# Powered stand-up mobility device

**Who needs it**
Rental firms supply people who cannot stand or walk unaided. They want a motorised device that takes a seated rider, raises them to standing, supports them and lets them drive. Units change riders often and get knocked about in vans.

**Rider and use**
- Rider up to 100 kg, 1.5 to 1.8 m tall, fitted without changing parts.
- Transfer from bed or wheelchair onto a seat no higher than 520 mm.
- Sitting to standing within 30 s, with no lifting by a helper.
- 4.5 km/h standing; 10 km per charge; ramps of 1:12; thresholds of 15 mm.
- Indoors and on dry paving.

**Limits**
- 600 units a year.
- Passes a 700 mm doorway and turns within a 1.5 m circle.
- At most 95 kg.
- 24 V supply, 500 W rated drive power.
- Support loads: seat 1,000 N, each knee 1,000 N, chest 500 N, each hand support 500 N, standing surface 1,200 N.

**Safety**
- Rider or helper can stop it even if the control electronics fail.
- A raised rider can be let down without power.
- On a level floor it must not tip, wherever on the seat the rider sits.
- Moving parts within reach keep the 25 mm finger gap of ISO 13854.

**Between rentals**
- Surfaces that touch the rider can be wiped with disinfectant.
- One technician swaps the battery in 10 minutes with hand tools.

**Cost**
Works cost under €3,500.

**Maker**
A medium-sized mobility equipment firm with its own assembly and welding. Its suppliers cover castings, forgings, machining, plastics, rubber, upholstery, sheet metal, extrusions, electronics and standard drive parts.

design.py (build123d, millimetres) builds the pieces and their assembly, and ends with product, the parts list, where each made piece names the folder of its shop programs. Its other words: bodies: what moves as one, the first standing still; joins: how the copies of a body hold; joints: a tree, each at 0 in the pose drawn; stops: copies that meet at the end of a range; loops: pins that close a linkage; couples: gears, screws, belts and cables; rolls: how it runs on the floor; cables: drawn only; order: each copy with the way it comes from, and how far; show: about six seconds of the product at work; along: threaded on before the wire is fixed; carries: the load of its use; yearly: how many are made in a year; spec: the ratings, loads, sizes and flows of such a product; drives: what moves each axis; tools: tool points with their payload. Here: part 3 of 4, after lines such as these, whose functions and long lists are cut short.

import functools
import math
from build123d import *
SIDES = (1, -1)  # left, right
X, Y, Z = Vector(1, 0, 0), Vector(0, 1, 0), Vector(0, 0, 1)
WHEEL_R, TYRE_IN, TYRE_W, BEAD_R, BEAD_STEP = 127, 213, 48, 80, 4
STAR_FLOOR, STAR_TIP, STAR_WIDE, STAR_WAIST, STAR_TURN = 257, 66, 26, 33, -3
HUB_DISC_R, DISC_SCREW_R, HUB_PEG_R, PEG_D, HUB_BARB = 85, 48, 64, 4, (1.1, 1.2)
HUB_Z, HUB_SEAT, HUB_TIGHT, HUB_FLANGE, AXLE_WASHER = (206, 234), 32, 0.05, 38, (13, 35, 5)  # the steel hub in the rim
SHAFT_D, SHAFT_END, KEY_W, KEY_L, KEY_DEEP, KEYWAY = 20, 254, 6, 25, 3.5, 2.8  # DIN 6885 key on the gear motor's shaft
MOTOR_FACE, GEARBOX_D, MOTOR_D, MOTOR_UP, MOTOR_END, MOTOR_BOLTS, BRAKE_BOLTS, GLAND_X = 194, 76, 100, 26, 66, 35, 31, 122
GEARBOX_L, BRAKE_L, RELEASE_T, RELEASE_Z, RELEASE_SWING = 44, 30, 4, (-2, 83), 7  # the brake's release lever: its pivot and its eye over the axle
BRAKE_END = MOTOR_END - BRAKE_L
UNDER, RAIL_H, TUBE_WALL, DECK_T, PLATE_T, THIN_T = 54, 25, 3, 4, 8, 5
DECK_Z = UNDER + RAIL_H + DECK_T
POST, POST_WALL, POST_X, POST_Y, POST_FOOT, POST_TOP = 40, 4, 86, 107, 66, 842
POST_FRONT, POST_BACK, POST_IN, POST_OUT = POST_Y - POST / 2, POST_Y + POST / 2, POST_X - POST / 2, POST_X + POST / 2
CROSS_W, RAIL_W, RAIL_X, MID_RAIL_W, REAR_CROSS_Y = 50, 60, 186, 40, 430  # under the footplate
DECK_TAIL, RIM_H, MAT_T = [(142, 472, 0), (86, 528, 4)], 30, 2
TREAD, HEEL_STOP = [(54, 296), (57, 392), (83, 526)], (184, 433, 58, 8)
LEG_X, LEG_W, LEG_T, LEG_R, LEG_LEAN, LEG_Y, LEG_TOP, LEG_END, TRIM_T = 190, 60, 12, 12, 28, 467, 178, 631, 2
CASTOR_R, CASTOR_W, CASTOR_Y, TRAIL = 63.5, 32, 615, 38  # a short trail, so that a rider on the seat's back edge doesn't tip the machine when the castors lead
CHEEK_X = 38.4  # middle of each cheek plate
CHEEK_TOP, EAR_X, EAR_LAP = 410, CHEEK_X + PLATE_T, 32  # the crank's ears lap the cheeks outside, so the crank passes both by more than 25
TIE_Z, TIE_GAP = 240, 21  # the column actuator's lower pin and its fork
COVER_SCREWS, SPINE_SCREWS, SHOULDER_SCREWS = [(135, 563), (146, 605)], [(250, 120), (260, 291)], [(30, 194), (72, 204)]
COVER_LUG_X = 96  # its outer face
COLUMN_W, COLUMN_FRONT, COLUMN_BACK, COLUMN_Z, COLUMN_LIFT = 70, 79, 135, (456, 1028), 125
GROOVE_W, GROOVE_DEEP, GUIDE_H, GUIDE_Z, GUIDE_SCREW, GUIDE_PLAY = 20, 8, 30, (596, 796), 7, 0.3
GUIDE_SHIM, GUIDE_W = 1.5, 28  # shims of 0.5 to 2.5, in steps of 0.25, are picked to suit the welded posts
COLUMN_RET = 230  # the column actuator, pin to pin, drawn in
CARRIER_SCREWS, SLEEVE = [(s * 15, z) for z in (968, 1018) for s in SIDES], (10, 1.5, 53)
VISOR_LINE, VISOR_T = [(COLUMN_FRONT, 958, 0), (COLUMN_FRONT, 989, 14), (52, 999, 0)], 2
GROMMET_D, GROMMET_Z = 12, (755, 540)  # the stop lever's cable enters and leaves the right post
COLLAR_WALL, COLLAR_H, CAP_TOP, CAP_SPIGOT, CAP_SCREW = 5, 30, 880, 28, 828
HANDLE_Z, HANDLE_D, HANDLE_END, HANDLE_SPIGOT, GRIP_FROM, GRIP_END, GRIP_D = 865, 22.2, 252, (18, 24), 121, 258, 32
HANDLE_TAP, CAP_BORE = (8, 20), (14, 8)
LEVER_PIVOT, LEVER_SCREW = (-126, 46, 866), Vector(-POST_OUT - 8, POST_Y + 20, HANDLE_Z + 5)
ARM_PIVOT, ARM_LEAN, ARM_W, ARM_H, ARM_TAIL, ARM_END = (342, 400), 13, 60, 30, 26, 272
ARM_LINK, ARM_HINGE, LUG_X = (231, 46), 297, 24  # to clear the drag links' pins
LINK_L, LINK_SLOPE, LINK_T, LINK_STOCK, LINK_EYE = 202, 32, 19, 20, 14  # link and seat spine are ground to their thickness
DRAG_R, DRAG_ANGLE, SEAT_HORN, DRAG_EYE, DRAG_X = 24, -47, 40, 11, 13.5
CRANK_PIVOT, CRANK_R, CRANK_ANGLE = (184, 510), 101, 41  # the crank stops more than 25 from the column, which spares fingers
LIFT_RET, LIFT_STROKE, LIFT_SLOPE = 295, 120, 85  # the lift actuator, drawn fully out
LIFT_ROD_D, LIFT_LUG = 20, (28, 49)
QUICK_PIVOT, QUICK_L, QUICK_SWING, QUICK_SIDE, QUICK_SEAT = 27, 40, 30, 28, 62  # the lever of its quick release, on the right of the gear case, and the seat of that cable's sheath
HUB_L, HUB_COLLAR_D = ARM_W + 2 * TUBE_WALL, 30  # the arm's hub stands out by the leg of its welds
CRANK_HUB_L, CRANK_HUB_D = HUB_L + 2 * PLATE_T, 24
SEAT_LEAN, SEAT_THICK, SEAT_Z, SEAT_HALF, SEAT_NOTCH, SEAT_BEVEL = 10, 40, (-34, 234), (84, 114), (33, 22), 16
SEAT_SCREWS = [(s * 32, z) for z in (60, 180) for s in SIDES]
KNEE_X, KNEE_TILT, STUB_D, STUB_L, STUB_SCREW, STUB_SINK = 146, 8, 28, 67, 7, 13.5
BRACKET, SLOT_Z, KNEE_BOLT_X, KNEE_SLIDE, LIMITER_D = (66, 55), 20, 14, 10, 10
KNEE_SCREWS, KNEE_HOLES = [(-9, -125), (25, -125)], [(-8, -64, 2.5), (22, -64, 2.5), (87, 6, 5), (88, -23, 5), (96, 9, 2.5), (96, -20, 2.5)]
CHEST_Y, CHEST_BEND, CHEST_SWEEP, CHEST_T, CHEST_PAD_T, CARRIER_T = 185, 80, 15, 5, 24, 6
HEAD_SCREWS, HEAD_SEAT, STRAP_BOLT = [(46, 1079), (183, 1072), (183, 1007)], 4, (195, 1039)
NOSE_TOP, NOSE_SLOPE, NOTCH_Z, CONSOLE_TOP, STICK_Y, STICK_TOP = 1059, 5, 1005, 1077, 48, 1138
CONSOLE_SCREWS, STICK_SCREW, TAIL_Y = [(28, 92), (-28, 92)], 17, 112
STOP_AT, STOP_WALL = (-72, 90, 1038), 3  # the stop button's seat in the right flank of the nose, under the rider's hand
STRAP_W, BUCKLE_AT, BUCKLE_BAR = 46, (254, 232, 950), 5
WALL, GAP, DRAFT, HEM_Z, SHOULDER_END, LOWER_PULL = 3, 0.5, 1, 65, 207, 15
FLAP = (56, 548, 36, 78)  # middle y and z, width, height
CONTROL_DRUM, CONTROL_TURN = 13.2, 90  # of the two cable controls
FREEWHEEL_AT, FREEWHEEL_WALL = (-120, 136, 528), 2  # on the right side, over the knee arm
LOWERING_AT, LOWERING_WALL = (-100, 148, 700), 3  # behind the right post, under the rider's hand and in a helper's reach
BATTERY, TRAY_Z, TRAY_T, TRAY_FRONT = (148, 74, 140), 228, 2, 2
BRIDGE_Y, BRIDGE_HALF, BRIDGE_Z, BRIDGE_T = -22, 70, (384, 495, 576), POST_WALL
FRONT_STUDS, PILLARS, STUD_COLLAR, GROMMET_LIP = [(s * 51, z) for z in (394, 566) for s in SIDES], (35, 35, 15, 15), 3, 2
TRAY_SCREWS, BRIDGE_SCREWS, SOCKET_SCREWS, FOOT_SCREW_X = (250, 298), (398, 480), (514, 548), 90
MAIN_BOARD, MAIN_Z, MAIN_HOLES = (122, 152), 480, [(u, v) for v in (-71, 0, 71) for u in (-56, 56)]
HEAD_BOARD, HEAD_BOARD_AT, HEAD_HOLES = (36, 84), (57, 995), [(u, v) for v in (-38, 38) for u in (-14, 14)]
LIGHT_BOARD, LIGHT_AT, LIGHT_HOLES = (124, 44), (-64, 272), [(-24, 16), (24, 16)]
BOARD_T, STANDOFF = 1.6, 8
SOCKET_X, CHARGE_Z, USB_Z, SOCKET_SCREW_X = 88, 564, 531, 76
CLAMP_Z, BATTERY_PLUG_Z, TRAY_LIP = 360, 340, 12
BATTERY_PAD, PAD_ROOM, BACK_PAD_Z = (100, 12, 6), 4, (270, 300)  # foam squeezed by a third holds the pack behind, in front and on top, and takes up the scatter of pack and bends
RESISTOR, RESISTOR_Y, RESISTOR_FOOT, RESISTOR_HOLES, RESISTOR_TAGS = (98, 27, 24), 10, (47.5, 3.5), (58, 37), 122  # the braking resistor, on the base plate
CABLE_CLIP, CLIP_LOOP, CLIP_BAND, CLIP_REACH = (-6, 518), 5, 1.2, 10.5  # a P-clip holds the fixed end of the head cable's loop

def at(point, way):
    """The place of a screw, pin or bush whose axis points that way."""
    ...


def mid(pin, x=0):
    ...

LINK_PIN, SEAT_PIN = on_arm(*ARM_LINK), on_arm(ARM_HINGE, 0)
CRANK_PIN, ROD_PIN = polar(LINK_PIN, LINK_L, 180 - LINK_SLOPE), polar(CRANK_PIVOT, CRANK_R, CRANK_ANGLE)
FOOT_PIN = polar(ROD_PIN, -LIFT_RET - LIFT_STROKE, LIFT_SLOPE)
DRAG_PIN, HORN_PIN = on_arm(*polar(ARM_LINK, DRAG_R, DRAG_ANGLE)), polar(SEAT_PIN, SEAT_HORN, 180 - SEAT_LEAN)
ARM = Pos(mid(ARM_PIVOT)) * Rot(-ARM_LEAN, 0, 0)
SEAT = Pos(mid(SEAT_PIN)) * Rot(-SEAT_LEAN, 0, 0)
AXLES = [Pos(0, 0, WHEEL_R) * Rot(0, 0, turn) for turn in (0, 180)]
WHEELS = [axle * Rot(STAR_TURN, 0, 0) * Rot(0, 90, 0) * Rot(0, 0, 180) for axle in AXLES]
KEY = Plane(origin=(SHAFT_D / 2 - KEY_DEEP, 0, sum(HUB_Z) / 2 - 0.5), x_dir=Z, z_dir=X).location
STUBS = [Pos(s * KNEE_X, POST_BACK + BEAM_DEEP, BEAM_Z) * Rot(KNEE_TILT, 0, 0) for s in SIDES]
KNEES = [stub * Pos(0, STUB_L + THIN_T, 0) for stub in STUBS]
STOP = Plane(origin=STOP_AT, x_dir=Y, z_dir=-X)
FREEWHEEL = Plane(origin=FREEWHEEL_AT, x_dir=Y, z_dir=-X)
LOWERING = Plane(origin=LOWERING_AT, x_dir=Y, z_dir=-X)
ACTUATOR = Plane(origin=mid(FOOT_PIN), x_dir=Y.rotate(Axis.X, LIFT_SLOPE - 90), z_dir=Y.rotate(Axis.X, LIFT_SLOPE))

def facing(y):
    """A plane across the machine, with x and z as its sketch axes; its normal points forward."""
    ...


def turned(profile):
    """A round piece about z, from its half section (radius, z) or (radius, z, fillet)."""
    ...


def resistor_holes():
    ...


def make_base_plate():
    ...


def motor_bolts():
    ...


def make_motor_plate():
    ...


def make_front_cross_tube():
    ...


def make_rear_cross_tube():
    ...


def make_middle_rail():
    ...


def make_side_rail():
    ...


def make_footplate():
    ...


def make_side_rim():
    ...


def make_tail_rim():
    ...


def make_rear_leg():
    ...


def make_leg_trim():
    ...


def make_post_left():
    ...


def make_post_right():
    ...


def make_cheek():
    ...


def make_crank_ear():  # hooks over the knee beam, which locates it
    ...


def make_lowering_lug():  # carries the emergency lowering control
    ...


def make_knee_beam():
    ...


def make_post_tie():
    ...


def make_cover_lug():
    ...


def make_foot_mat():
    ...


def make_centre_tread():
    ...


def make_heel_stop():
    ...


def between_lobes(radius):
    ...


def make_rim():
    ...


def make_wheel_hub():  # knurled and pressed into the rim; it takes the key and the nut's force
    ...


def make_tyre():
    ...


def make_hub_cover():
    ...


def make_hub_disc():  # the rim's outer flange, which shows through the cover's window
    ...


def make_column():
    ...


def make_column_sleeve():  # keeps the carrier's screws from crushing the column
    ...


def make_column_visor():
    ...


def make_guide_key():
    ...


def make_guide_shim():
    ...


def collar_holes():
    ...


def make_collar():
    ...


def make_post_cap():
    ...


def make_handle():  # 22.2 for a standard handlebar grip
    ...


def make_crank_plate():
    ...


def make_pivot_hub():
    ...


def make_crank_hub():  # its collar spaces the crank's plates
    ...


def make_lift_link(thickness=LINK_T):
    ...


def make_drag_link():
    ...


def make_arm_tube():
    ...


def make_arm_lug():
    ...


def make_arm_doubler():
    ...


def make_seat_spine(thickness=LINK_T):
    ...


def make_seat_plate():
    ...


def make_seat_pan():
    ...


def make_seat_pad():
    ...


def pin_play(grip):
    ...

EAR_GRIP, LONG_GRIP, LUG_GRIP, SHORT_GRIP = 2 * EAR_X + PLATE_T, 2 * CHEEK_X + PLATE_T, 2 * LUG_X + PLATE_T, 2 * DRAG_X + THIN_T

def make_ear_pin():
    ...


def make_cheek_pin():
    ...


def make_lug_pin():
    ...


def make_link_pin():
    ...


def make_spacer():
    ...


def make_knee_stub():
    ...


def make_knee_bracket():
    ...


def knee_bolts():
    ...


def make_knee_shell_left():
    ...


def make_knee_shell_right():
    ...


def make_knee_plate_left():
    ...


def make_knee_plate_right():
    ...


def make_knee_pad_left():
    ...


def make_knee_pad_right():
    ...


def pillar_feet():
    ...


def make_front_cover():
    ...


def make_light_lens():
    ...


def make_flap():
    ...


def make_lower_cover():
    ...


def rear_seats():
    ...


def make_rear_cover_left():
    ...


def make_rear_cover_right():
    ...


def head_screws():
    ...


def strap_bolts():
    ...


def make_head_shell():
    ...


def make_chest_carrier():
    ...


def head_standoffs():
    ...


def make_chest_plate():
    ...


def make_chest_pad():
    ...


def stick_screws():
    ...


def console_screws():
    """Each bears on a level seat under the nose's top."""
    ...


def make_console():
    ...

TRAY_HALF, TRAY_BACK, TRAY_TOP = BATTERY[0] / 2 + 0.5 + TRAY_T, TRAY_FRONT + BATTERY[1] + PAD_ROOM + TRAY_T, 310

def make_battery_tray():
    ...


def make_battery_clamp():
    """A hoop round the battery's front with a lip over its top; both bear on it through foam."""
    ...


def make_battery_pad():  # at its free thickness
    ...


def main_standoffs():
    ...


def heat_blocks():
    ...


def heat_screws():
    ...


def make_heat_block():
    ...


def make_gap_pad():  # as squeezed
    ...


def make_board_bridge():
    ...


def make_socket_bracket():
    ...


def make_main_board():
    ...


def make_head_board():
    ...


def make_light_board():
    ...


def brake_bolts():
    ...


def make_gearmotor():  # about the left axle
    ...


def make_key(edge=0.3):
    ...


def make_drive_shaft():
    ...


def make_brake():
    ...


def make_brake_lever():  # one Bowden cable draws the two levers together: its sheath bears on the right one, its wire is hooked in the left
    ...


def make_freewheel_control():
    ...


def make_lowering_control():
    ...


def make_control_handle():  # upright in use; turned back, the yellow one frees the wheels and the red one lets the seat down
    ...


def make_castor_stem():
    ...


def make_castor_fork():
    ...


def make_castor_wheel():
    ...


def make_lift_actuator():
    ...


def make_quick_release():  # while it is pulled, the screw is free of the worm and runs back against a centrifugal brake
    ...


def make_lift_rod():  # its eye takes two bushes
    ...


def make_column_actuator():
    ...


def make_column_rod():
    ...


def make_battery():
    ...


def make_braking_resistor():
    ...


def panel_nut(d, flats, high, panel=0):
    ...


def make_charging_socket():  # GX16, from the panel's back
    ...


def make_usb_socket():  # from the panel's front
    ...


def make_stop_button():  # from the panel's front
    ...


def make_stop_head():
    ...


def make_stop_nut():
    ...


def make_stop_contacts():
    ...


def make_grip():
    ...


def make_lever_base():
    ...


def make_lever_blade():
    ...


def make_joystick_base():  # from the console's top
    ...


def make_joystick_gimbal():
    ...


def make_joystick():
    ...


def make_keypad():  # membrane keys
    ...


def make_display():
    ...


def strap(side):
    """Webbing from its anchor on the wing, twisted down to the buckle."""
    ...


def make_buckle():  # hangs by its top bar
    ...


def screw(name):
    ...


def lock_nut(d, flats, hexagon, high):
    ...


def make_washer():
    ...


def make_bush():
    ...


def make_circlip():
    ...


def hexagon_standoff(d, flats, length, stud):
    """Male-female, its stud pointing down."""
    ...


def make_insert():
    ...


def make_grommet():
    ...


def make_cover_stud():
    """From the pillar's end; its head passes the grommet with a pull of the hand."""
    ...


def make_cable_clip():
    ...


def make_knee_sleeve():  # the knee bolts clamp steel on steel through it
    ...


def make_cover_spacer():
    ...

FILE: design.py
def make_flanged_screw():  # ISO 7380-2 M5 x 12
    with BuildPart() as flanged:
        add(screw("ISO7380 M5x12"))
        add(turned([(2, 0), (5.9, 0), (5.9, 1, 0.5), (2, 1)]))
    return flanged.part


def make_knee_bolt():  # with its captive washer, from the washer's face
    with BuildPart() as bolt:
        add(Pos(0, 0, 1) * screw("ISO4017 M5x14"))
        Cylinder(5, 1, align=(Align.CENTER, Align.CENTER, Align.MIN))
    return bolt.part


# ---------------------------------------------------------------- Where the copies stand
def on_pin(pin, angle=0, x=0):
    """A flat piece on a pin across the machine, turned so that its own x points at that angle from rearward."""
    return Plane(origin=mid(pin, x), x_dir=Y.rotate(Axis.X, angle), z_dir=X).location


def pin_places(pins, grip):
    return [at(mid(pin, grip / 2), -X) for pin in pins]


def clip_places(pins, grip):
    return [at(mid(pin, -grip / 2 - pin_play(grip)), -X) for pin in pins]


def board_screws(place, holes):
    return [place * Pos(u, v, BOARD_T) for u, v in holes]


CHEEK_PINS, LUG_PINS, LINK_PINS = (ARM_PIVOT, FOOT_PIN), (LINK_PIN, SEAT_PIN), (CRANK_PIN, ROD_PIN, DRAG_PIN, HORN_PIN)
BUSHED = [(ARM_PIVOT, HUB_L), (CRANK_PIVOT, CRANK_HUB_L), *[(pin, LINK_T) for pin in (LINK_PIN, CRANK_PIN, DRAG_PIN, SEAT_PIN, HORN_PIN, ROD_PIN)]]
SPACED = [*[(pin, (LINK_T / 2 + 1 + LUG_X - PLATE_T / 2) / 2) for pin in LUG_PINS], (FOOT_PIN, (LIFT_LUG[1] / 2 + CHEEK_X - PLATE_T / 2) / 2)]
LIFT_WAY = ACTUATOR.z_dir
DRAG_SLOPE = math.degrees(math.atan2(HORN_PIN[1] - DRAG_PIN[1], HORN_PIN[0] - DRAG_PIN[0]))
RAIL_Z, MAT_Z = UNDER + RAIL_H / 2, DECK_Z + MAT_T / 2
CASTORS = [Pos(s * LEG_X, CASTOR_Y, 0) for s in SIDES]
POST_TURNS = [Rot(0, 0, turn) * Pos(POST_X, 0, 0) for turn in (0, 180)]
GUIDES = [Pos(0, POST_Y, z) * Rot(0, 0, turn) for z in GUIDE_Z for turn in (0, 180)]
HANDLES = [at((s * POST_OUT, POST_Y, HANDLE_Z), s * X) for s in SIDES]
MAIN = facing(BRIDGE_Y - STANDOFF).location * Pos(0, MAIN_Z, 0)
HEAD = facing(CHEST_Y - STANDOFF).location * Pos(*HEAD_BOARD_AT, 0)
LIGHT = facing(LIGHT_AT[0]).location * Pos(0, LIGHT_AT[1], 0)
STICK = Pos(0, STICK_Y, CONSOLE_TOP)
GROMMETS = [*[at((-POST_X - s * POST / 2, POST_Y, z), -s * X) for s, z in zip(SIDES, GROMMET_Z)], *[at((x, BRIDGE_Y + BRIDGE_T, z), Y) for x, z in FRONT_STUDS]]
CLIP = Plane(origin=(CABLE_CLIP[0], BRIDGE_Y + BRIDGE_T, CABLE_CLIP[1]), x_dir=X, z_dir=Y).location
BATTERY_PADS = [*[facing(TRAY_BACK - TRAY_T).location * Pos(0, z, 0) for z in BACK_PAD_Z], facing(TRAY_FRONT - PAD_ROOM).location * Pos(0, CLAMP_Z - 1, 0) * Rot(0, 180, 0),
                Pos(0, TRAY_FRONT + 14, TRAY_Z + BATTERY[2] + PAD_ROOM) * Rot(0, 180, 0)]
FLIP = Rot(0, 180, 0)

if __name__ == "__main__":
    motor_plate, middle_rail, side_rail, side_rim, leg, trim = make_motor_plate(), make_middle_rail(), make_side_rail(), make_side_rim(), make_rear_leg(), make_leg_trim()

    cheek, tie, lug, mat, heel_stop = make_cheek(), make_post_tie(), make_cover_lug(), make_foot_mat(), make_heel_stop()
    gearmotor, brake, brake_lever, shaft, key = make_gearmotor(), make_brake(), make_brake_lever(), make_drive_shaft(), make_key()
    rim, tyre, hub_cover, hub_disc, washer, axle_nut = make_rim(), make_tyre(), make_hub_cover(), make_hub_disc(), make_washer(), lock_nut(12, 18, 10.8, 14.4)
    stem, fork, castor_wheel = make_castor_stem(), make_castor_fork(), make_castor_wheel()
    guide, cap, handle, grip, column_nut = make_guide_key(), make_post_cap(), make_handle(), make_grip(), lock_nut(6, 10, 5.2, 7)
    crank_plate, drag_link, arm_lug, spacer, bush, circlip = make_crank_plate(), make_drag_link(), make_arm_lug(), make_spacer(), make_bush(), make_circlip()
    cheek_pin, lug_pin, link_pin = make_cheek_pin(), make_lug_pin(), make_link_pin()
    stub, bracket, knee_sleeve, knee_bolt, buckle, standoff = make_knee_stub(), make_knee_bracket(), make_knee_sleeve(), make_knee_bolt(), make_buckle(), hexagon_standoff(3, 5.5, STANDOFF, 6)
    grommet, stud, insert, sleeve = make_grommet(), make_cover_stud(), make_insert(), make_column_sleeve()
    wheel_hub, shim, heat_block, gap_pad = make_wheel_hub(), make_guide_shim(), make_heat_block(), make_gap_pad()
    ear, control_handle, battery_pad, cover_spacer, flanged_screw = make_crank_ear(), make_control_handle(), make_battery_pad(), make_cover_spacer(), make_flanged_screw()
    assembly = Compound(children=[
        Pos(0, 0, POST_FOOT - PLATE_T / 2) * make_base_plate(),  # Base plate-1
        *[Pos(s * (MOTOR_FACE + PLATE_T / 2), 0, 0) * motor_plate for s in SIDES],  # Motor plate
        Pos(0, POST_BACK + CROSS_W / 2, RAIL_Z) * make_front_cross_tube(),  # Front cross tube-1
        Pos(0, REAR_CROSS_Y, RAIL_Z) * make_rear_cross_tube(),  # Rear cross tube-1
        *[Pos(s * CHEEK_X, 0, RAIL_Z) * middle_rail for s in SIDES],  # Middle rail
        *[Pos(s * RAIL_X, 0, RAIL_Z) * side_rail for s in SIDES],  # Side rail
        Pos(0, 0, DECK_Z - DECK_T / 2) * make_footplate(),  # Footplate-1
        *[Pos(0, 0, UNDER + RIM_H / 2) * turn * side_rim for turn in (Rot(0, 0, 0), FLIP)],  # Side rim
        Pos(0, 0, UNDER + RIM_H / 2) * make_tail_rim(),  # Tail rim-1
        *[Pos(s * LEG_X, 0, 0) * leg for s in SIDES],  # Rear leg
        Pos(POST_X, POST_Y, 0) * make_post_left(),  # Post left-1
        Pos(-POST_X, POST_Y, 0) * make_post_right(),  # Post right-1
        *[Pos(s * CHEEK_X, 0, 0) * cheek for s in SIDES],  # Cheek
        *[Pos(s * EAR_X, 0, 0) * ear for s in SIDES],  # Crank ear
        Pos(LOWERING_AT[0] + LOWERING_WALL / 2, 0, 0) * make_lowering_lug(),  # Lowering lug-1
        make_knee_beam(),  # Knee beam-1
        *[Pos(0, POST_Y - s * (TIE_GAP + THIN_T) / 2, TIE_Z) * tie for s in SIDES],  # Post tie
        *[Pos(s * (COVER_LUG_X - PLATE_T / 2), 0, 0) * lug for s in SIDES],  # Cover lug
        *[Pos(s * LEG_X, 0, 0) * trim for s in SIDES],  # Leg trim
        *[Pos(0, 0, MAT_Z) * turn * mat for turn in (Rot(0, 0, 0), FLIP)],  # Foot mat
        Pos(0, 0, MAT_Z + MAT_T) * make_centre_tread(),  # Centre tread-1
        *[Pos(s * HEEL_STOP[0], HEEL_STOP[1], MAT_Z + 2 * MAT_T) * heel_stop for s in SIDES],  # Heel stop
        *[place * stem for place in CASTORS],  # Castor stem
        *[place * fork for place in CASTORS],  # Castor fork
        *[place * at((0, TRAIL, CASTOR_R), X) * castor_wheel for place in CASTORS],  # Castor wheel
        *[axle * gearmotor for axle in AXLES],  # Gearmotor
        *[axle * at((MOTOR_FACE + PLATE_T, y, z - WHEEL_R), X) * screw("ISO4762 M8x20") for axle in AXLES for y, z in motor_bolts()],  # Motor bolt
        *[axle * brake for axle in AXLES],  # Brake
        *[axle * brake_lever for axle in AXLES],  # Brake lever
        *[axle * at((BRAKE_END, y, z), -X) * screw("ISO4762 M4x40") for axle in AXLES for y, z in brake_bolts()],  # Brake screw
        *[place * shaft for place in WHEELS],  # Drive shaft
        *[place * KEY * key for place in WHEELS],  # Wheel key
        *[place * wheel_hub for place in WHEELS],  # Wheel hub
        *[place * rim for place in WHEELS],  # Rim
        *[place * tyre for place in WHEELS],  # Tyre
        *[place * Pos(0, 0, HUB_Z[1]) * washer for place in WHEELS],  # Axle washer
        *[place * Pos(0, 0, HUB_Z[1] + AXLE_WASHER[2]) * axle_nut for place in WHEELS],  # Axle nut
        *[place * hub_cover for place in WHEELS],  # Hub cover
        *[place * Pos(*spot, STAR_FLOOR) * screw("ISO7380 M4x10") for place in WHEELS for spot in between_lobes(DISC_SCREW_R)],  # Hub screw
        *[place * hub_disc for place in WHEELS],  # Hub disc
        *[place * guide for place in GUIDES],  # Guide key
        *[place * Pos(POST_IN - GUIDE_SHIM / 2, 0, 0) * shim for place in GUIDES],  # Guide shim
        *[place * at((POST_IN + POST_WALL, 0, s * GUIDE_SCREW), X) * screw("ISO4762 M5x20") for place in GUIDES for s in SIDES],  # Guide screw
        Pos(0, 0, GUIDE_Z[1]) * make_collar(),  # Collar-1
        *[at(Vector(mouth) + Z * GUIDE_Z[1], Y) * flanged_screw for mouth, *_ in collar_holes()],  # Collar screw
        *[Pos(0, POST_Y, 0) * turn * cap for turn in POST_TURNS],  # Post cap
        *[at((s * POST_X, POST_BACK, CAP_SCREW), Y) * screw("ISO7380 M6x20") for s in SIDES],  # Cap screw
        *[place * handle for place in HANDLES],  # Handle
        *[at((s * (POST_IN + CAP_BORE[1]), POST_Y, HANDLE_Z), -s * X) * screw("ISO4762 M8x20") for s in SIDES],  # Handle screw
        *[place * grip for place in HANDLES],  # Grip
        make_lever_base(),  # Stop lever base-1
        make_lever_blade(),  # Stop lever blade-1
        Pos(LEVER_SCREW) * screw("ISO4762 M5x12"),  # Lever screw-1
        *[place * grommet for place in GROMMETS],  # Grommet
        Pos(0, POST_Y, TIE_Z) * make_column_actuator(),  # Column actuator-1
        Pos(0, POST_Y, TIE_Z + COLUMN_RET) * make_column_rod(),  # Column rod-1
        at((0, POST_Y - TIE_GAP / 2 - THIN_T, TIE_Z), -Y) * screw("ISO4762 M6x40"),  # Foot bolt-1
        at((0, COLUMN_FRONT, TIE_Z + COLUMN_RET), -Y) * screw("ISO4762 M6x65"),  # Rod bolt-1
        at((0, POST_Y + TIE_GAP / 2 + THIN_T, TIE_Z), Y) * column_nut,  # Column nut-1
        at((0, COLUMN_BACK, TIE_Z + COLUMN_RET), Y) * column_nut,  # Column nut-2
        Pos(0, POST_Y, 0) * make_column(),  # Column-1
        ACTUATOR.location * make_lift_actuator(),  # Lift actuator-1
        ACTUATOR.location * make_quick_release(),  # Quick release-1
        Plane(origin=mid(ROD_PIN), x_dir=LIFT_WAY.cross(X), z_dir=LIFT_WAY).location * make_lift_rod(),  # Lift rod-1
        *[Pos(s * DRAG_X, 0, 0) * crank_plate for s in SIDES],  # Crank plate
        on_pin(ARM_PIVOT) * make_pivot_hub(),  # Pivot hub-1
        on_pin(CRANK_PIVOT) * make_crank_hub(),  # Crank hub-1
        on_pin(LINK_PIN, 180 - LINK_SLOPE) * make_lift_link(),  # Lift link-1
        *[on_pin(DRAG_PIN, DRAG_SLOPE, s * DRAG_X) * drag_link for s in SIDES],  # Drag link
        ARM * make_arm_tube(),  # Arm tube-1
        *[ARM * Pos(s * LUG_X, 0, 0) * arm_lug for s in SIDES],  # Arm lug
        ARM * Pos(0, -ARM_H / 2 - 1.5, 0) * make_arm_doubler(),  # Arm doubler-1
        SEAT * make_seat_spine(),  # Seat spine-1
        SEAT * Pos(0, 1 + THIN_T / 2, 0) * make_seat_plate(),  # Seat plate-1
        SEAT * Pos(0, 1 - THIN_T / 2, 0) * make_seat_pan(),  # Seat pan-1
        SEAT * make_seat_pad(),  # Seat pad-1
        *[SEAT * at((x, 1 + THIN_T, z), Y) * screw("ISO7380 M5x10") for x, z in SEAT_SCREWS],  # Seat screw
        *[at(mid(pin, s * width / 2), s * X) * bush for pin, width in BUSHED for s in SIDES],  # Bush
        *[place * cheek_pin for place in pin_places(CHEEK_PINS, LONG_GRIP)],  # Cheek pin
        at(mid(CRANK_PIVOT, EAR_GRIP / 2), -X) * make_ear_pin(),  # Ear pin-1
        *[place * lug_pin for place in pin_places(LUG_PINS, LUG_GRIP)],  # Lug pin
        *[place * link_pin for place in pin_places(LINK_PINS, SHORT_GRIP)],  # Link pin
        *[place * circlip for place in clip_places(CHEEK_PINS, LONG_GRIP) + clip_places([CRANK_PIVOT], EAR_GRIP) + clip_places(LUG_PINS, LUG_GRIP) + clip_places(LINK_PINS, SHORT_GRIP)],  # Circlip
        *[on_pin(pin, 0, s * x) * spacer for pin, x in SPACED for s in SIDES],  # Spacer
        *[place * stub for place in STUBS],  # Knee stub
        *[place * bracket for place in KNEES],  # Knee bracket
        *[place * at((0, 0, s * STUB_SCREW), Y) * screw("ISO10642 M6x80") for place in KNEES for s in SIDES],  # Stub screw
        KNEES[0] * make_knee_shell_left(),  # Knee shell left-1
        KNEES[1] * make_knee_shell_right(),  # Knee shell right-1
        KNEES[0] * make_knee_plate_left(),  # Knee plate left-1
        KNEES[1] * make_knee_plate_right(),  # Knee plate right-1
        *[place * at((s * u, 0, v), -Y) * screw("ISO7380 M4x8") for place, s in zip(KNEES, SIDES) for u, v in KNEE_SCREWS],  # Knee screw
        *[place * at((u, 0, v), Y) * knee_sleeve for place in KNEES for u, v in knee_bolts()],  # Knee sleeve
        *[place * at((u, -THIN_T, v), -Y) * knee_bolt for place in KNEES for u, v in knee_bolts()],  # Knee bolt
        KNEES[0] * make_knee_pad_left(),  # Knee pad left-1
        KNEES[1] * make_knee_pad_right(),  # Knee pad right-1
        make_chest_carrier(),  # Chest carrier-1
        *[at((x, COLUMN_BACK, z), -Y) * sleeve for x, z in CARRIER_SCREWS],  # Column sleeve
        make_column_visor(),  # Column visor-1
        *[at((x, COLUMN_FRONT - VISOR_T * (z < NOTCH_Z), z), -Y) * screw("ISO7380 M6x65") for x, z in CARRIER_SCREWS],  # Carrier screw
        make_chest_plate(),  # Chest plate-1
        make_chest_pad(),  # Chest pad-1
        strap(1),  # Strap left-1
        strap(-1),  # Strap right-1
        *[at(foot + way * 3, way) * screw("ISO7380 M5x8") for foot, way in strap_bolts()],  # Strap screw
        *[Pos(s * BUCKLE_AT[0], *BUCKLE_AT[1:]) * Rot(0, 0, 90 - 90 * s) * buckle for s in SIDES],  # Buckle
        make_head_shell(),  # Head shell-1
        *[at(foot - Y * HEAD_SEAT, -Y) * screw("ISO7380 M4x8") for foot in head_screws()],  # Head screw
        make_console(),  # Console-1
        *[at(seat, -Z) * screw("TAPPING 2.9x9.5") for seat in console_screws()],  # Console screw
        STICK * make_joystick_base(),  # Joystick base-1
        STICK * make_joystick_gimbal(),  # Joystick gimbal-1
        STICK * make_joystick(),  # Joystick-1
        *[Pos(x, y, CONSOLE_TOP + 1.5) * screw("TAPPING 2.9x9.5") for x, y in stick_screws()],  # Joystick screw
        Pos(0, TAIL_Y - 5, CONSOLE_TOP) * make_keypad(),  # Keypad-1
        Pos(0, TAIL_Y - 14, CONSOLE_TOP + 0.8) * make_display(),  # Display-1
        make_battery_tray(),  # Battery tray-1
        *[at((s * FOOT_SCREW_X, POST_FRONT - TRAY_T, z), -Y) * screw("ISO7380 M4x8") for s in SIDES for z in TRAY_SCREWS],  # Tray screw
        Pos(0, TRAY_FRONT, TRAY_Z) * make_battery(),  # Battery-1
        make_battery_clamp(),  # Battery clamp-1
        *[at((s * FOOT_SCREW_X, POST_FRONT - TRAY_T, CLAMP_Z), -Y) * screw("ISO7380 M4x8") for s in SIDES],  # Clamp screw
        *[place * battery_pad for place in BATTERY_PADS],  # Battery pad
        Pos(0, RESISTOR_Y, POST_FOOT) * make_braking_resistor(),  # Braking resistor-1
        *[Pos(x, RESISTOR_Y + y, POST_FOOT + RESISTOR_FOOT[1]) * screw("ISO7380 M4x10") for x, y in resistor_holes()],  # Resistor screw
        make_board_bridge(),  # Board bridge-1
        *[at((s * FOOT_SCREW_X, POST_FRONT - BRIDGE_T, z), -Y) * screw("ISO7380 M4x8") for s in SIDES for z in BRIDGE_SCREWS],  # Bridge screw
        *[at(foot, -Y) * standoff for foot in main_standoffs() + head_standoffs()],  # Standoff
        *[facing(BRIDGE_Y).location * Pos(foot.X, foot.Z, 0) * heat_block for foot in heat_blocks()],  # Heat block
        *[facing(BRIDGE_Y).location * Pos(foot.X, foot.Z, 0) * gap_pad for foot in heat_blocks()],  # Gap pad
        *[at(head, Y) * screw("ISO7045 M3x8") for head in heat_screws()],  # Heat block screw
        CLIP * make_cable_clip(),  # Cable clip-1
        CLIP * Pos(CLIP_REACH, 0, 2 * CLIP_BAND) * screw("ISO7380 M4x8"),  # Clip screw-1
        MAIN * make_main_board(),  # Main board-1
        HEAD * make_head_board(),  # Head board-1
        *[place * screw("ISO7045 M3x6") for place in board_screws(MAIN, MAIN_HOLES) + board_screws(HEAD, HEAD_HOLES)],  # Board screw
        LIGHT * make_light_board(),  # Light board-1
        *[LIGHT * Pos(u, v, 0) * FLIP * screw("TAPPING 2.9x9.5") for u, v in LIGHT_HOLES],  # Light screw
        make_socket_bracket(),  # Socket bracket-1
        *[at((SOCKET_SCREW_X, POST_FRONT - TRAY_T, z), -Y) * screw("ISO7380 M4x8") for z in SOCKET_SCREWS],  # Socket screw
        at((SOCKET_X - TRAY_T, FLAP[0], CHARGE_Z), X) * make_charging_socket(),  # Charging socket-1
        at((SOCKET_X - TRAY_T, FLAP[0], CHARGE_Z), X) * panel_nut(16, 18, 2, TRAY_T),  # Charging socket nut-1
        at((SOCKET_X, FLAP[0], USB_Z), X) * make_usb_socket(),  # USB socket-1
        at((SOCKET_X - TRAY_T, FLAP[0], USB_Z), -X) * panel_nut(20, 23, 4),  # USB socket nut-1
        make_lower_cover(),  # Lower cover-1
        *[at((s * (MOTOR_FACE + PLATE_T), y, z), s * X) * cover_spacer for s in SIDES for y, z in SHOULDER_SCREWS],  # Cover spacer
        *[at((s * (SHOULDER_END + 0.35), y, z), s * X) * flanged_screw for s in SIDES for y, z in SHOULDER_SCREWS],  # Shoulder screw
        make_front_cover(),  # Front cover-1
        *[at(foot, Y) * insert for foot in pillar_feet()],  # Insert
        *[at(foot, Y) * hexagon_standoff(4, 7, PILLARS[0], 8) for foot in pillar_feet()[:2]],  # Long pillar
        *[at(foot, Y) * hexagon_standoff(4, 7, PILLARS[2], 8) for foot in pillar_feet()[2:]],  # Short pillar
        *[at((x, BRIDGE_Y - GROMMET_LIP - STUD_COLLAR, z), Y) * stud for x, z in FRONT_STUDS],  # Cover stud
        make_light_lens(),  # Light lens-1
        make_flap(),  # Flap-1
        make_rear_cover_left(),  # Rear cover left-1
        make_rear_cover_right(),  # Rear cover right-1
        *[at((s * (x + 2.5), y, z), s * X) * screw("ISO7380 M4x10") for s in SIDES for x, y, z in rear_seats()],  # Rear screw
        FREEWHEEL.location * make_freewheel_control(),  # Freewheel control-1
        FREEWHEEL.location * panel_nut(16, 18, 6),  # Freewheel nut-1
        FREEWHEEL.location * control_handle,  # Freewheel handle-1
        LOWERING.location * make_lowering_control(),  # Lowering control-1
        LOWERING.location * panel_nut(16, 18, 6),  # Lowering nut-1
        LOWERING.location * control_handle,  # Lowering handle-1
        STOP.location * make_stop_button(),  # Stop button-1
        STOP.location * make_stop_head(),  # Stop button head-1
        STOP.location * make_stop_nut(),  # Stop button nut-1
        STOP.location * make_stop_contacts(),  # Stop button contacts-1
    ])


# ---------------------------------------------------------------- Product
def copies(name, *numbers):
    """Copies first to last of a piece; one number is one copy."""
    return [f"{name}-{k}" for k in range(numbers[0], numbers[-1] + 1)]


def ones(*names):
    return [f"{name}-1" for name in names]


def made(material, finish, *names):
    return {name: {"folder": name.lower().replace(" ", "_"), "material": material, "finish": finish} for name in names}


def screws(size, *names, finish="zinc steel"):
    return {name: {"bought": size, "finish": finish} for name in names}


def unit(bought, material, finish, grams, *threads):
    return {"bought": bought, "material": material, "finish": finish, "grams": grams, "threads": [dict(zip(("male", "d", "pitch", "from", "to"), thread)) for thread in threads]}


def put(names, way=None, travel=0):
    return {"put": [names] if isinstance(names, str) else list(names), **({"from": list(way), "travel": travel} if way is not None else {})}


def by_side(name, count, travel, way=X):
    """Steps for a piece with so many copies a side, each side's from its own side."""
    return [put(copies(name, k * count + 1, (k + 1) * count), way * s, travel) for k, s in enumerate(SIDES)]


def group(name, *steps):
    return {"group": name, "steps": list(steps)}


def joined(kind, piece, *others):
    return [[piece, other, kind] for other in others]


def hinge(name, on, moves, point, axis=X, **more):
    return {"name": name, "type": "hinge", "on": on, "moves": moves, "at": list(point), "axis": list(axis), **more}


def pinned(name, number, clip, travel):
    return [put(f"{name}-{number}", X, travel), put(f"Circlip-{clip}", -X, 10)]


def bushed(first, last):
    return [put([f"Bush-{k}" for k in range(first + n, last + 1, 2)], X * s, 15) for n, s in enumerate(SIDES)]


BLACK, WHITE, GREY = "#1f1f21 paint", "#ececec paint", "#77777a plastic"
GEARMOTOR = "brushed DC gear motor for wheelchairs, 24 V 250 W, 3000 rpm, helical gears 32:1, 20 mm keyed shaft"
# The brakes give 2 x 32 N m: three times what holds 185 kg on 5 degrees, and 0.28 g in a stop, where a standing rider would lift the castors at 0.33 g
BRAKE = "spring-applied motor brake 24 V 8 W, 1 N m, with release lever and switch"
CONTROL = "rotary Bowden cable control with detents at both ends, 90 degrees, 21 mm pull, M16 panel bush"
CASTOR = "swivel castor 127 x 32, trail 38, M12 stem, sealed ball races, pedal that locks wheel and swivel, 100 kg"
LIFT = "electric linear actuator 24 V, 6000 N, 5 mm/s, stroke 120, 4 A, self-locking up to 10000 N, end switches, potentiometer, cable quick release with centrifugal brake"
LOWERER = "rotary Bowden cable control with return spring, 90 degrees, 21 mm pull, M16 panel bush"
FLANGED = "flanged button head screw M5 x 12, ISO 7380-2, flange 11.8, 10.9"
RISER = "electric linear actuator 24 V, 1500 N, 6 mm/s, stroke 125, 1.5 A, self-locking, end switches"
LEVER, JOYSTICK = "brake lever for 22.2 bars, sprung, with cut-off switch 1 NC 3 A", "Hall-effect wheelchair joystick 5 V, two axes with two opposed outputs of 0.5 to 4.5 V each, sprung to centre"
BUTTON, SOCKET, USB = "emergency stop button 16 mm, 30 mm head, twist release, 1 NC 5 A", "GX aviation connector, 16 mm panel socket, 3 female contacts, 125 V, 7 A", "USB-A panel charger, 12 to 32 V in, 5 V 2 A out, short-circuit proof, M20"
KEYPAD, STRAP = "membrane keypad, 5 keys, with OLED display 3.3 V", "webbing strap 46 mm with anchor plate and ratchet buckle"
KNEE_WAY, SEAT_WAY = Y.rotate(Axis.X, KNEE_TILT), Y.rotate(Axis.X, -SEAT_LEAN)
NAMES = ("left", "right")

pieces = {
    **made("structural steel S355", BLACK, "Base plate", "Motor plate", "Front cross tube", "Rear cross tube", "Middle rail", "Side rail", "Footplate", "Side rim", "Tail rim", "Post left", "Post right",
           "Cheek", "Crank ear", "Lowering lug", "Knee beam", "Post tie", "Cover lug", "Crank plate", "Pivot hub", "Crank hub", "Lift link", "Drag link", "Arm tube", "Arm lug", "Arm doubler", "Seat spine", "Seat plate", "Seat pan",
           "Rear leg", "Knee stub", "Knee bracket", "Knee plate left", "Knee plate right", "Chest plate"),
    **made("mild steel S235", BLACK, "Chest carrier"),
    **made("steel DC01", BLACK, "Column visor", "Hub disc"),
    **made("steel C45", "zinc steel", "Wheel hub"),
    **made("steel DC01", "zinc steel", "Battery tray", "Battery clamp", "Socket bracket", "Guide shim"),
    **made("alloy steel 42CrMo4", "blackened steel", "Cheek pin", "Ear pin", "Lug pin", "Link pin"),
    **made("acetal (POM)", "black plastic", "Guide key", "Spacer"),
    **made("aluminium 6061-T6", "#1f1f21 anodised aluminium", "Collar", "Post cap", "Handle"),
    **made("aluminium 6063-T6", "#1f1f21 anodised aluminium", "Column"),
    **made("aluminium 5052-H32", "aluminium", "Board bridge", "Heat block"),
    **made("aluminium 6061-T6", "aluminium", "Column sleeve"),
    **made("aluminium A356", WHITE, "Rim"),
    **made("rubber NR", "#161616 rubber", "Tyre"),
    **made("rubber EPDM", "#9c9c9e rubber", "Foot mat", "Centre tread"),
    **made("rubber EPDM", "#222222 rubber", "Heel stop"),
    **made("silicone", "#e4e4e4 rubber", "Flap"),
    **made("oak", "oak", "Leg trim"),
    **made("ABS", WHITE, "Front cover", "Lower cover", "Rear cover left", "Rear cover right", "Head shell", "Hub cover"),
    **made("ABS", "#d4d4d4 plastic", "Knee shell left", "Knee shell right"),
    **made("ABS", "#181818 plastic", "Console"),
    **made("PC", "#ffffff plastic", "Light lens"),
    **made("foam", GREY, "Seat pad", "Chest pad", "Knee pad left", "Knee pad right"),  # self-skinning polyurethane
    **made("foam", "#202020 rubber", "Battery pad"),  # closed-cell EPDM sponge
    **made("FR4", "green", "Main board", "Head board", "Light board"),
    "Gearmotor": unit(GEARMOTOR, "steel and aluminium", "black paint", 4800, *[(False, 8, 1.25, (MOTOR_FACE, y, z - WHEEL_R), (MOTOR_FACE - 14, y, z - WHEEL_R)) for y, z in motor_bolts()],
                      *[(False, 4, 0.7, (MOTOR_END, y, z), (MOTOR_END + 12, y, z)) for y, z in brake_bolts()]),
    "Drive shaft": unit(GEARMOTOR, "steel", "steel", 155, (True, 12, 1.75, (0, 0, HUB_Z[1]), (0, 0, SHAFT_END))),
    "Wheel key": unit("parallel key DIN6885 A 6 x 6 x 25, steel C45", "steel C45", "steel", 6.6),
    "Brake": unit(BRAKE, "steel", "zinc steel", 650), "Brake lever": unit(BRAKE, "steel", "red paint", 50),
    "Freewheel control": unit(CONTROL, "zinc alloy", "zinc steel", 45, (True, 16, 1, (0, 0, -FREEWHEEL_WALL), (0, 0, 7))), "Freewheel nut": unit(CONTROL, "brass", "nickel", 4, (False, 16, 1, (0, 0, 0), (0, 0, 6))),
    "Freewheel handle": unit(CONTROL, "PA6", "yellow plastic", 16),
    "Lowering control": unit(LOWERER, "zinc alloy", "blackened steel", 47, (True, 16, 1, (0, 0, -LOWERING_WALL), (0, 0, 7))), "Lowering nut": unit(LOWERER, "brass", "nickel", 4, (False, 16, 1, (0, 0, 0), (0, 0, 6))),
    "Lowering handle": unit(LOWERER, "PA6", "red plastic", 16),
    "Braking resistor": unit("aluminium-housed wirewound power resistor 3.3 ohm, 150 W on a heat sink, holes 58 x 37", "aluminium", "#c9a440 anodised aluminium", 175),
    "Cover spacer": unit("self-adhesive spacer washer 5.3 x 14 x 2, polyamide", "PA6", "white plastic", 0.3),
    **{name: unit(FLANGED, "steel", finish, 3, (True, 5, 0.8, (0, 0, 0), (0, 0, -12))) for name, finish in (("Collar screw", "blackened steel"), ("Shoulder screw", "zinc steel"))},
    "Axle washer": unit("heavy washer DIN 6340, 13 x 35 x 5, hardened", "steel", "zinc steel", 32),
    "Gap pad": unit("thermal gap pad 28 x 16 x 2.5, 3 W/mK, insulating, self-adhesive", "silicone", "#8fa0b4 rubber", 2.5),
    "Castor stem": unit(CASTOR, "steel", "blackened steel", 150, (True, 12, 1.75, (0, 0, LEG_TOP - LEG_T), (0, 0, LEG_TOP))),
    "Castor fork": unit(CASTOR, "steel and PA6", "#222224 plastic", 480), "Castor wheel": unit(CASTOR, "polyurethane on PA6", "#1c1c1c rubber", 370),
    "Lift actuator": unit(LIFT, "aluminium and steel", "black paint", 1450), "Lift rod": unit(LIFT, "stainless steel", "chrome", 500), "Quick release": unit(LIFT, "steel", "zinc steel", 20),
    "Column actuator": unit(RISER, "aluminium and steel", "aluminium", 700), "Column rod": unit(RISER, "aluminium", "aluminium", 180),
    "Bush": unit("flanged composite bush 12 x 14 x 9, flange 20", "mild steel strip with sintered bronze and PTFE lining", "tin-plated steel", 4),
    "Circlip": {**unit("shaft circlip DIN 471 12 x 1, groove 11.5 x 1.1", "spring steel", "blackened spring steel", 0.5), "flexible": True},
    "Grommet": {**unit("push-in rubber grommet for a 12 mm hole, 12 x 8, 4 mm panel", "rubber", "black rubber", 1), "flexible": True},
    "Cover stud": unit("push-in cover stud M4 x 6, neck 8, head 9.2, for rubber grommets", "steel", "zinc steel", 7, (True, 4, 0.7, (0, 0, 0), (0, 0, -6))),
    "Cable clip": {**unit("nylon P-clip 5 mm, 10 wide, M4, black", "PA6", "black plastic", 0.6), "flexible": True},
    "Knee sleeve": unit("steel round spacer M5 x 3, bore 5.3, outside 10", "steel", "blackened steel", 1.3),

    "Knee bolt": unit("hexagon screw M5 x 14 with captive washer, ISO 10644, 8.8", "steel", "blackened steel", 4.1, (True, 5, 0.8, (0, 0, 0), (0, 0, -13))),
    "Grip": unit("handlebar grip 22.2 x 137", "rubber", "#1c1c1c rubber", 65),
    "Stop lever base": unit(LEVER, "aluminium", BLACK, 70, (False, 5, 0.8, list(LEVER_SCREW - Z * 5.75), list(LEVER_SCREW - Z * 13))), "Stop lever blade": unit(LEVER, "aluminium", BLACK, 35),
    "Joystick base": unit(JOYSTICK, "PA6", "black plastic", 35), "Joystick gimbal": unit(JOYSTICK, "PA6", "black plastic", 2), "Joystick": unit(JOYSTICK, "PA6 and rubber", "#181818 plastic", 25),
    "Keypad": unit(KEYPAD, "PET", "#3a3a3e plastic", 8), "Display": unit(KEYPAD, "glass", "#0c1620 plastic", 5),
    **{f"Strap {name}": unit(STRAP, "polyester fabric", "#a9a9ab fabric", 22) for name in NAMES},
    "Buckle": unit(STRAP, "aluminium", "#cfcfcf aluminium", 110),  # the rider's padded belt, which goes into both buckles, is left out
    "Battery": unit("lithium-ion battery pack 7S 24 V 15 Ah, 40 A, with protection board and thermistor, XT60", "cells in an ABS case", "#27406a plastic", 2400),
    **{name: unit(f"male-female hexagon standoff M{d} x {length} + {2 * d}, {flats} across flats, brass", "brass", "brass", grams, (True, d, pitch, (0, 0, 0), (0, 0, -2 * d)), (False, d, pitch, (0, 0, length), (0, 0, length - 2 * d)))
       for name, d, pitch, flats, length, grams in (("Standoff", 3, 0.5, 5.5, STANDOFF, 1.8), ("Long pillar", 4, 0.7, 7, PILLARS[0], 12.6), ("Short pillar", 4, 0.7, 7, PILLARS[2], 5.4))},
    "Charging socket": unit(SOCKET, "zinc alloy", "nickel", 12, (True, 16, 1, (0, 0, 0), (0, 0, 11.5))), "Charging socket nut": unit(SOCKET, "brass", "nickel", 1.4, (False, 16, 1, (0, 0, 2), (0, 0, 4))),
    "USB socket": unit(USB, "PA6", "black plastic", 12, (True, 20, 1, (0, 0, 0), (0, 0, -24))), "USB socket nut": unit(USB, "PA6", "black plastic", 1, (False, 20, 1, (0, 0, 0), (0, 0, 4))),
    "Stop button": unit(BUTTON, "PA6", "black plastic", 5, (True, 16, 1, (0, 0, -9.5), (0, 0, -0.5))), "Stop button head": unit(BUTTON, "PA6", "red plastic", 6),
    "Stop button nut": unit(BUTTON, "PA6", "grey plastic", 1.5, (False, 16, 1, (0, 0, -STOP_WALL - 3.9), (0, 0, -STOP_WALL))), "Stop button contacts": unit(BUTTON, "PA6", "grey plastic", 5),
    # Screws that go into metal have a dry locking patch, which the covers' plastics bear; the castor stems get threadlocker, and the nuts have nylon inserts
    **screws("ISO4762 M8x20", "Motor bolt"), **screws("ISO4762 M8x20", "Handle screw", finish="blackened steel"), **screws("ISO4762 M4x40", "Brake screw"), **screws("ISO4762 M5x20", "Guide screw"), **screws("ISO4762 M5x12", "Lever screw", finish="blackened steel"),
    **screws("ISO4762 M6x40", "Foot bolt"), **screws("ISO4762 M6x65", "Rod bolt"), **screws("ISO7040 M6", "Column nut"),
    **screws("ISO7045 M3x8", "Heat block screw"), **screws("ISO7040 M12", "Axle nut"), **screws("ISO7380 M4x10", "Hub screw"),
    **screws("ISO7380 M5x10", "Seat screw"), **screws("ISO7380 M4x10", "Resistor screw"),
    **screws("ISO7380 M6x20", "Cap screw", finish="blackened steel"), **screws("ISO7380 M6x65", "Carrier screw", finish="blackened steel"), **screws("ISO7380 M5x8", "Strap screw"),
    **screws("ISO10642 M6x80", "Stub screw"), **screws("ISO7380 M4x8", "Knee screw", finish="blackened steel"),
    **screws("ISO7380 M4x8", "Head screw", "Tray screw", "Clamp screw", "Bridge screw", "Socket screw", "Clip screw"), **screws("ISO7380 M4x10", "Rear screw"), **screws("ISO7045 M3x6", "Board screw"),
    **screws("TAPPING 2.9x9.5", "Console screw", "Joystick screw", "Light screw", finish="blackened steel"), **screws("INSERT M4x8", "Insert", finish="brass"),
}

bodies = {
    "frame": ["Base plate-1"],
    "column": [*ones("Column", "Column visor", "Column rod", "Rod bolt", "Chest carrier", "Chest plate", "Chest pad", "Strap left", "Strap right", "Head shell", "Console", "Joystick base", "Keypad", "Display", "Head board"), "Column nut-2",
               *ones("Stop button", "Stop button head", "Stop button nut", "Stop button contacts"),
               *copies("Column sleeve", 1, 4), *copies("Carrier screw", 1, 4), *copies("Strap screw", 1, 2), *copies("Head screw", 1, 6), *copies("Console screw", 1, 2), *copies("Joystick screw", 1, 4),
               *copies("Standoff", 7, 10), *copies("Board screw", 7, 10)],
    "gimbal": ["Joystick gimbal-1"], "joystick": ["Joystick-1"], "stop lever": ["Stop lever blade-1"], "lift actuator": ["Lift actuator-1"], "lift rod": ["Lift rod-1", *copies("Bush", 15, 16)],
    "freewheel": ["Freewheel handle-1"], "lowering handle": ["Lowering handle-1"], "quick release": ["Quick release-1"],
    "crank": [*copies("Crank plate", 1, 2), "Crank hub-1", *copies("Bush", 3, 4), *copies("Link pin", 1, 2), *copies("Circlip", 6, 7)],
    "link": ["Lift link-1", *copies("Bush", 5, 10)],
    "arm": [*ones("Arm tube", "Arm doubler", "Pivot hub"), *copies("Arm lug", 1, 2), *copies("Bush", 1, 2), *copies("Lug pin", 1, 2), *copies("Circlip", 4, 5), *copies("Spacer", 1, 4)],
    "seat": [*ones("Seat spine", "Seat plate", "Seat pan", "Seat pad"), *copies("Seat screw", 1, 4), *copies("Bush", 11, 14)],
    "drag links": [*copies("Drag link", 1, 2), *copies("Link pin", 3, 4), *copies("Circlip", 8, 9)],
}
joints = [
    {"name": "lift", "type": "slide", "on": "lift actuator", "moves": "lift rod", "at": list(mid(ROD_PIN)), "axis": list(LIFT_WAY), "range": [-LIFT_STROKE, 0]},
    hinge("actuator swing", "frame", "lift actuator", mid(FOOT_PIN), range=[-5.3, 0.1]),
    hinge("crank", "frame", "crank", mid(CRANK_PIVOT), range=[-74.4, 0]),
    hinge("link", "crank", "link", mid(CRANK_PIN), range=[0, 70.5]),
    hinge("arm", "frame", "arm", mid(ARM_PIVOT), range=[-73.6, 0]),
    hinge("seat tilt", "arm", "seat", mid(SEAT_PIN), range=[-12.6, 0]),
    hinge("drag links", "seat", "drag links", mid(HORN_PIN), range=[-25.1, 1.4]),
    {"name": "column height", "type": "slide", "on": "frame", "moves": "column", "at": [0, POST_Y, GUIDE_Z[1]], "axis": [0, 0, 1], "range": [0, COLUMN_LIFT]},
    # Joystick and stop lever return by springs inside these units, which are not drawn
    hinge("joystick drive", "column", "gimbal", STICK.position, X, range=[-18, 18], holds_by="hand"),
    hinge("joystick steer", "gimbal", "joystick", STICK.position, Y, range=[-18, 18], holds_by="hand"),
    hinge("stop lever", "frame", "stop lever", LEVER_PIVOT, -Z, range=[0, 12], holds_by="hand"),
    hinge("freewheel", "frame", "freewheel", FREEWHEEL_AT, -X, range=[0, CONTROL_TURN], holds_by=ones("Freewheel handle", "Freewheel control")),
    # Emergency lowering needs no power: the rider's weight lets the seat down at about 8 mm/s of stroke while the red handle is held; its spring is not drawn
    hinge("emergency lowering", "frame", "lowering handle", LOWERING_AT, -X, range=[0, CONTROL_TURN], holds_by="hand"),
    hinge("quick release", "lift actuator", "quick release", ACTUATOR.from_local_coords((0, QUICK_SIDE, QUICK_PIVOT)), -X, range=[0, QUICK_SWING]),
]
joins = [
    *joined("weld", "Front cross tube-1", "Base plate-1", "Footplate-1", *copies("Middle rail", 1, 2), *copies("Side rail", 1, 2)),  # MAG fillets throughout
    *joined("weld", "Rear cross tube-1", "Footplate-1", *copies("Middle rail", 1, 2), *copies("Side rail", 1, 2)),
    *joined("weld", "Base plate-1", *copies("Motor plate", 1, 2), *ones("Post left", "Post right")),
    *joined("weld", "Footplate-1", "Tail rim-1", *copies("Side rim", 1, 2), *copies("Cheek", 1, 2), *copies("Motor plate", 1, 2), *copies("Middle rail", 1, 2), *copies("Side rail", 1, 2), *ones("Post left", "Post right")),
    *joined("weld", "Knee beam-1", *copies("Cheek", 1, 2), *ones("Post left", "Post right")), ["Post right-1", "Lowering lug-1", "weld"],
    *joined("weld", "Crank hub-1", *copies("Crank plate", 1, 2)), *joined("weld", "Arm tube-1", "Pivot hub-1", "Arm doubler-1", *copies("Arm lug", 1, 2)),
    ["Seat spine-1", "Seat plate-1", "weld"], ["Chest carrier-1", "Chest plate-1", "weld"],
    *joined("glue", "Footplate-1", "Centre tread-1", *copies("Foot mat", 1, 2), *copies("Heel stop", 1, 2)),
    ["Seat pan-1", "Seat pad-1", "glue"], ["Chest plate-1", "Chest pad-1", "glue"], ["Front cover-1", "Light lens-1", "glue"], ["Console-1", "Keypad-1", "glue"],
    *joined("glue", "Battery tray-1", *copies("Battery pad", 1, 2)), *joined("glue", "Battery clamp-1", *copies("Battery pad", 3, 4)),
    *joined("press", "Front cover-1", *copies("Insert", 1, 4)),  # the inserts are knurled and melted in
    *joined("snap", "Post right-1", *copies("Grommet", 1, 2)), *joined("snap", "Board bridge-1", *copies("Grommet", 3, 6)),
    *[[f"Grommet-{k + 2}", f"Cover stud-{k}", "snap"] for k in range(1, 5)],  # with the flap out, the front cover pulls off by hand, for battery, fuses and plugs
    *[[pin, f"Circlip-{k}", "snap"] for k, pin in enumerate(copies("Cheek pin", 1, 2) + ["Ear pin-1"] + copies("Lug pin", 1, 2) + copies("Link pin", 1, 4), 1)],
    ["Flap-1", "Charging socket-1", "press"], ["Stop lever base-1", "Handle-2", "clamp"],
    *joined("press", "Pivot hub-1", *copies("Bush", 1, 2)), *joined("press", "Crank hub-1", *copies("Bush", 3, 4)), *joined("press", "Lift link-1", *copies("Bush", 5, 10)), *joined("press", "Seat spine-1", *copies("Bush", 11, 14)),
    *joined("press", "Lift rod-1", *copies("Bush", 15, 16)), *joined("press", "Cheek-1", *copies("Cheek pin", 1, 2)), ["Crank ear-1", "Ear pin-1", "press"], *joined("press", "Arm lug-1", *copies("Lug pin", 1, 2)),
    *joined("press", "Crank plate-1", *copies("Link pin", 1, 2)), *joined("press", "Drag link-1", *copies("Link pin", 3, 4)),
]
stops = []
couples = [{"follows": "right brake release", "drive": "freewheel", "ratio": RELEASE_SWING / CONTROL_TURN, "cable": True},
           {"follows": "quick release", "drive": "emergency lowering", "ratio": QUICK_SWING / CONTROL_TURN, "cable": True},
           {"follows": "left brake release", "drive": "right brake release", "ratio": 1, "cable": True}]
for k, (s, name) in enumerate(zip(SIDES, NAMES), 1):
    bodies[f"{name} wheel"] = [*[f"{piece}-{k}" for piece in ("Drive shaft", "Wheel key", "Wheel hub", "Rim", "Tyre", "Axle washer", "Axle nut", "Hub cover", "Hub disc")], *copies("Hub screw", 3 * k - 2, 3 * k)]
    bodies[f"{name} castor"], bodies[f"{name} castor wheel"] = [f"Castor fork-{k}"], [f"Castor wheel-{k}"]
    bodies[f"{name} buckle"], bodies[f"{name} brake release"] = [f"Buckle-{k}"], [f"Brake lever-{k}"]
    bodies[f"{name} knee"] = [*ones(f"Knee shell {name}", f"Knee plate {name}", f"Knee pad {name}"), *copies("Knee screw", 2 * k - 1, 2 * k), *copies("Knee sleeve", 4 * k - 3, 4 * k), *copies("Knee bolt", 4 * k - 3, 4 * k)]
    joints += [hinge(f"{name} wheel", "frame", f"{name} wheel", (s * (TYRE_IN + TYRE_W / 2), 0, WHEEL_R)),
               hinge(f"{name} brake release", "frame", f"{name} brake release", (s * BRAKE_END, 0, WHEEL_R + RELEASE_Z[0]), -s * Y, range=[0, RELEASE_SWING]),
               hinge(f"{name} castor swivel", "frame", f"{name} castor", (s * LEG_X, CASTOR_Y, LEG_TOP - 2 * LEG_T), Z),
               hinge(f"{name} castor roll", f"{name} castor", f"{name} castor wheel", (s * LEG_X, CASTOR_Y + TRAIL, CASTOR_R)),
               hinge(f"{name} buckle", "column", f"{name} buckle", (s * BUCKLE_AT[0], BUCKLE_AT[1], BUCKLE_AT[2] - BUCKLE_BAR), Y, slack=True),
               {"name": f"{name} knee", "type": "slide", "on": "frame", "moves": f"{name} knee", "at": list(KNEES[k - 1].position), "axis": [s, 0, 0], "range": [-KNEE_SLIDE, KNEE_SLIDE],
                "holds_by": [f"Knee bolt-{4 * k}", f"Knee bracket-{k}"]}]
    stops += [{"joint": f"{name} knee", "at": end * KNEE_SLIDE, "between": [f"Knee bolt-{4 * k - (s * end > 0)}", f"Knee bracket-{k}"]} for end in SIDES]
    joins += [*joined("weld", f"Post {name}-1", f"Cover lug-{k}", *copies("Post tie", 1, 2)), *joined("weld", f"Rear leg-{k}", f"Side rail-{k}", "Footplate-1"), [f"Rear leg-{k}", f"Leg trim-{k}", "glue"],
              [f"Rim-{k}", f"Wheel hub-{k}", "press"], [f"Rim-{k}", f"Tyre-{k}", "press"], [f"Tyre-{k}", f"Hub cover-{k}", "snap"], [f"Handle-{k}", f"Grip-{k}", "press"],
              [f"Knee plate {name}-1", f"Knee pad {name}-1", "glue"], [f"Heat block-{k}", f"Gap pad-{k}", "glue"],
              *joined("weld", f"Crank ear-{k}", f"Cheek-{k}", "Knee beam-1"), *joined("glue", f"Motor plate-{k}", *copies("Cover spacer", 2 * k - 1, 2 * k))]

PULL = Z.rotate(Axis.X, LOWER_PULL)
order = [
    # Weld the frame
    put("Front cross tube-1"), put(copies("Middle rail", 1, 2) + copies("Side rail", 1, 2), Y, 30), put("Rear cross tube-1", Z, 40), put("Base plate-1", -Y, 30), put("Footplate-1", Z, 30),
    *by_side("Side rim", 1, 60), put("Tail rim-1", Y, 80), put(copies("Rear leg", 1, 2), Y, 40), put(copies("Motor plate", 1, 2) + ones("Post left", "Post right"), Z, 40),
    put(copies("Post tie", 1, 2), Z, 700), put(copies("Cover lug", 1, 2) + ones("Knee beam", "Lowering lug"), Y, 30), put(copies("Cheek", 1, 2), Y, 60), put(copies("Crank ear", 1, 2), Z, 80),
    # Footplate, castors and drives
    put(["Centre tread-1", *copies("Foot mat", 1, 2), *copies("Heel stop", 1, 2)], Z, 20), put(copies("Leg trim", 1, 2), Z, 120),
    *[put([f"Castor stem-{k}", f"Castor fork-{k}", f"Castor wheel-{k}"], -Z, 20) for k in (1, 2)],
    put("Braking resistor-1", Z, 30), put(copies("Resistor screw", 1, 4), Z, 30),
    *[step for k, s in enumerate(SIDES, 1) for step in (
        group(f"brake {k}", put([f"Brake-{k}", f"Brake lever-{k}"])),
        group(f"drive {k}", put([f"Gearmotor-{k}", f"Drive shaft-{k}"]), put(f"@brake {k}", -s * X, 20), put(copies("Brake screw", 2 * k - 1, 2 * k), -s * X, 45)),
        {"put": [f"@drive {k}"], "path": [[-s * 60, 0, 0], [0, 0, 160]]})], *by_side("Motor bolt", 4, 25),
    # Column and handles
    put("Grommet-1", -X, 10), put("Grommet-2", X, 10), put(copies("Guide shim", 1, 4), -Y, 60), put(copies("Guide key", 1, 4), -Y, 60), *[put([f"Guide screw-{n + m}" for n in (first, first + 4) for m in (0, 1)], s * X, 60) for first, s in zip((1, 3), SIDES)],
    put(ones("Column actuator", "Column rod"), Z, 30), put("Foot bolt-1", -Y, 50), put("Column nut-1", Y, 15),
    put("Column-1", Z, 450), put("Rod bolt-1", -Y, 75), put("Column nut-2", Y, 15), put("Collar-1", Z, 270), put(copies("Collar screw", 1, 2), Y, 15),
    *[step for k, s in enumerate(SIDES, 1) for step in (group(f"handle {k}", put(f"Post cap-{k}"), put(f"Handle-{k}", s * X, 30), put(f"Handle screw-{k}", -s * X, 30)), put(f"@handle {k}", Z, 40), put(f"Cap screw-{k}", Y, 25))],
    put(ones("Stop lever base", "Stop lever blade"), -X, 160), put("Lever screw-1", Z, 15), *by_side("Grip", 1, 140),
    # Lift
    group("lift actuator", put(ones("Lift actuator", "Lift rod", "Quick release")), *bushed(15, 16)), put("@lift actuator", LIFT_WAY, 450), put(copies("Spacer", 5, 6), Y, 70), *pinned("Cheek pin", 2, 2, 90),
    group("crank", put("Crank hub-1"), *by_side("Crank plate", 1, 30), *bushed(3, 4)), put("@crank", Z.rotate(Axis.X, -25), 130), *pinned("Ear pin", 1, 3, 110), *pinned("Link pin", 2, 7, 40),
    group("arm", put("Arm tube-1"), put("Pivot hub-1", X, 70), put([*copies("Arm lug", 1, 2), "Arm doubler-1"], (-Y).rotate(Axis.X, -ARM_LEAN), 60), *bushed(1, 2)), put("@arm", Y, 80), *pinned("Cheek pin", 1, 1, 90),
    group("link", put("Lift link-1"), *bushed(5, 10)), group("spine", put("Seat spine-1"), put("Seat plate-1", -SEAT_WAY, 20), *bushed(11, 14)),
    group("seat linkage", put("@link"), put("@spine", Z, 30), *by_side("Drag link", 1, 20), *pinned("Link pin", 3, 8, 40), *pinned("Link pin", 4, 9, 40)), put("@seat linkage", Z, 200),
    put(copies("Spacer", 1, 2), -Y, 50), put(copies("Spacer", 3, 4), Y, 50), *pinned("Lug pin", 1, 4, 65), *pinned("Lug pin", 2, 5, 65), *pinned("Link pin", 1, 6, 40),
    group("seat", put("Seat pan-1"), put("Seat pad-1", -SEAT_WAY, 20)), put("@seat", Z.rotate(Axis.X, -SEAT_LEAN), 260), put(copies("Seat screw", 1, 4), SEAT_WAY, 12),
    {"put": ["Lowering control-1"], "path": [[20, 0, 0], [0, 80, 0], [-220, 0, 0]]}, put("Lowering nut-1", -X, 15), put("Lowering handle-1", -X, 15),
    # Electrics
    group("tray", put("Battery tray-1"), put(copies("Battery pad", 1, 2), -Y, 20)), put("@tray", -Y, 30), put(copies("Tray screw", 1, 4), -Y, 15),
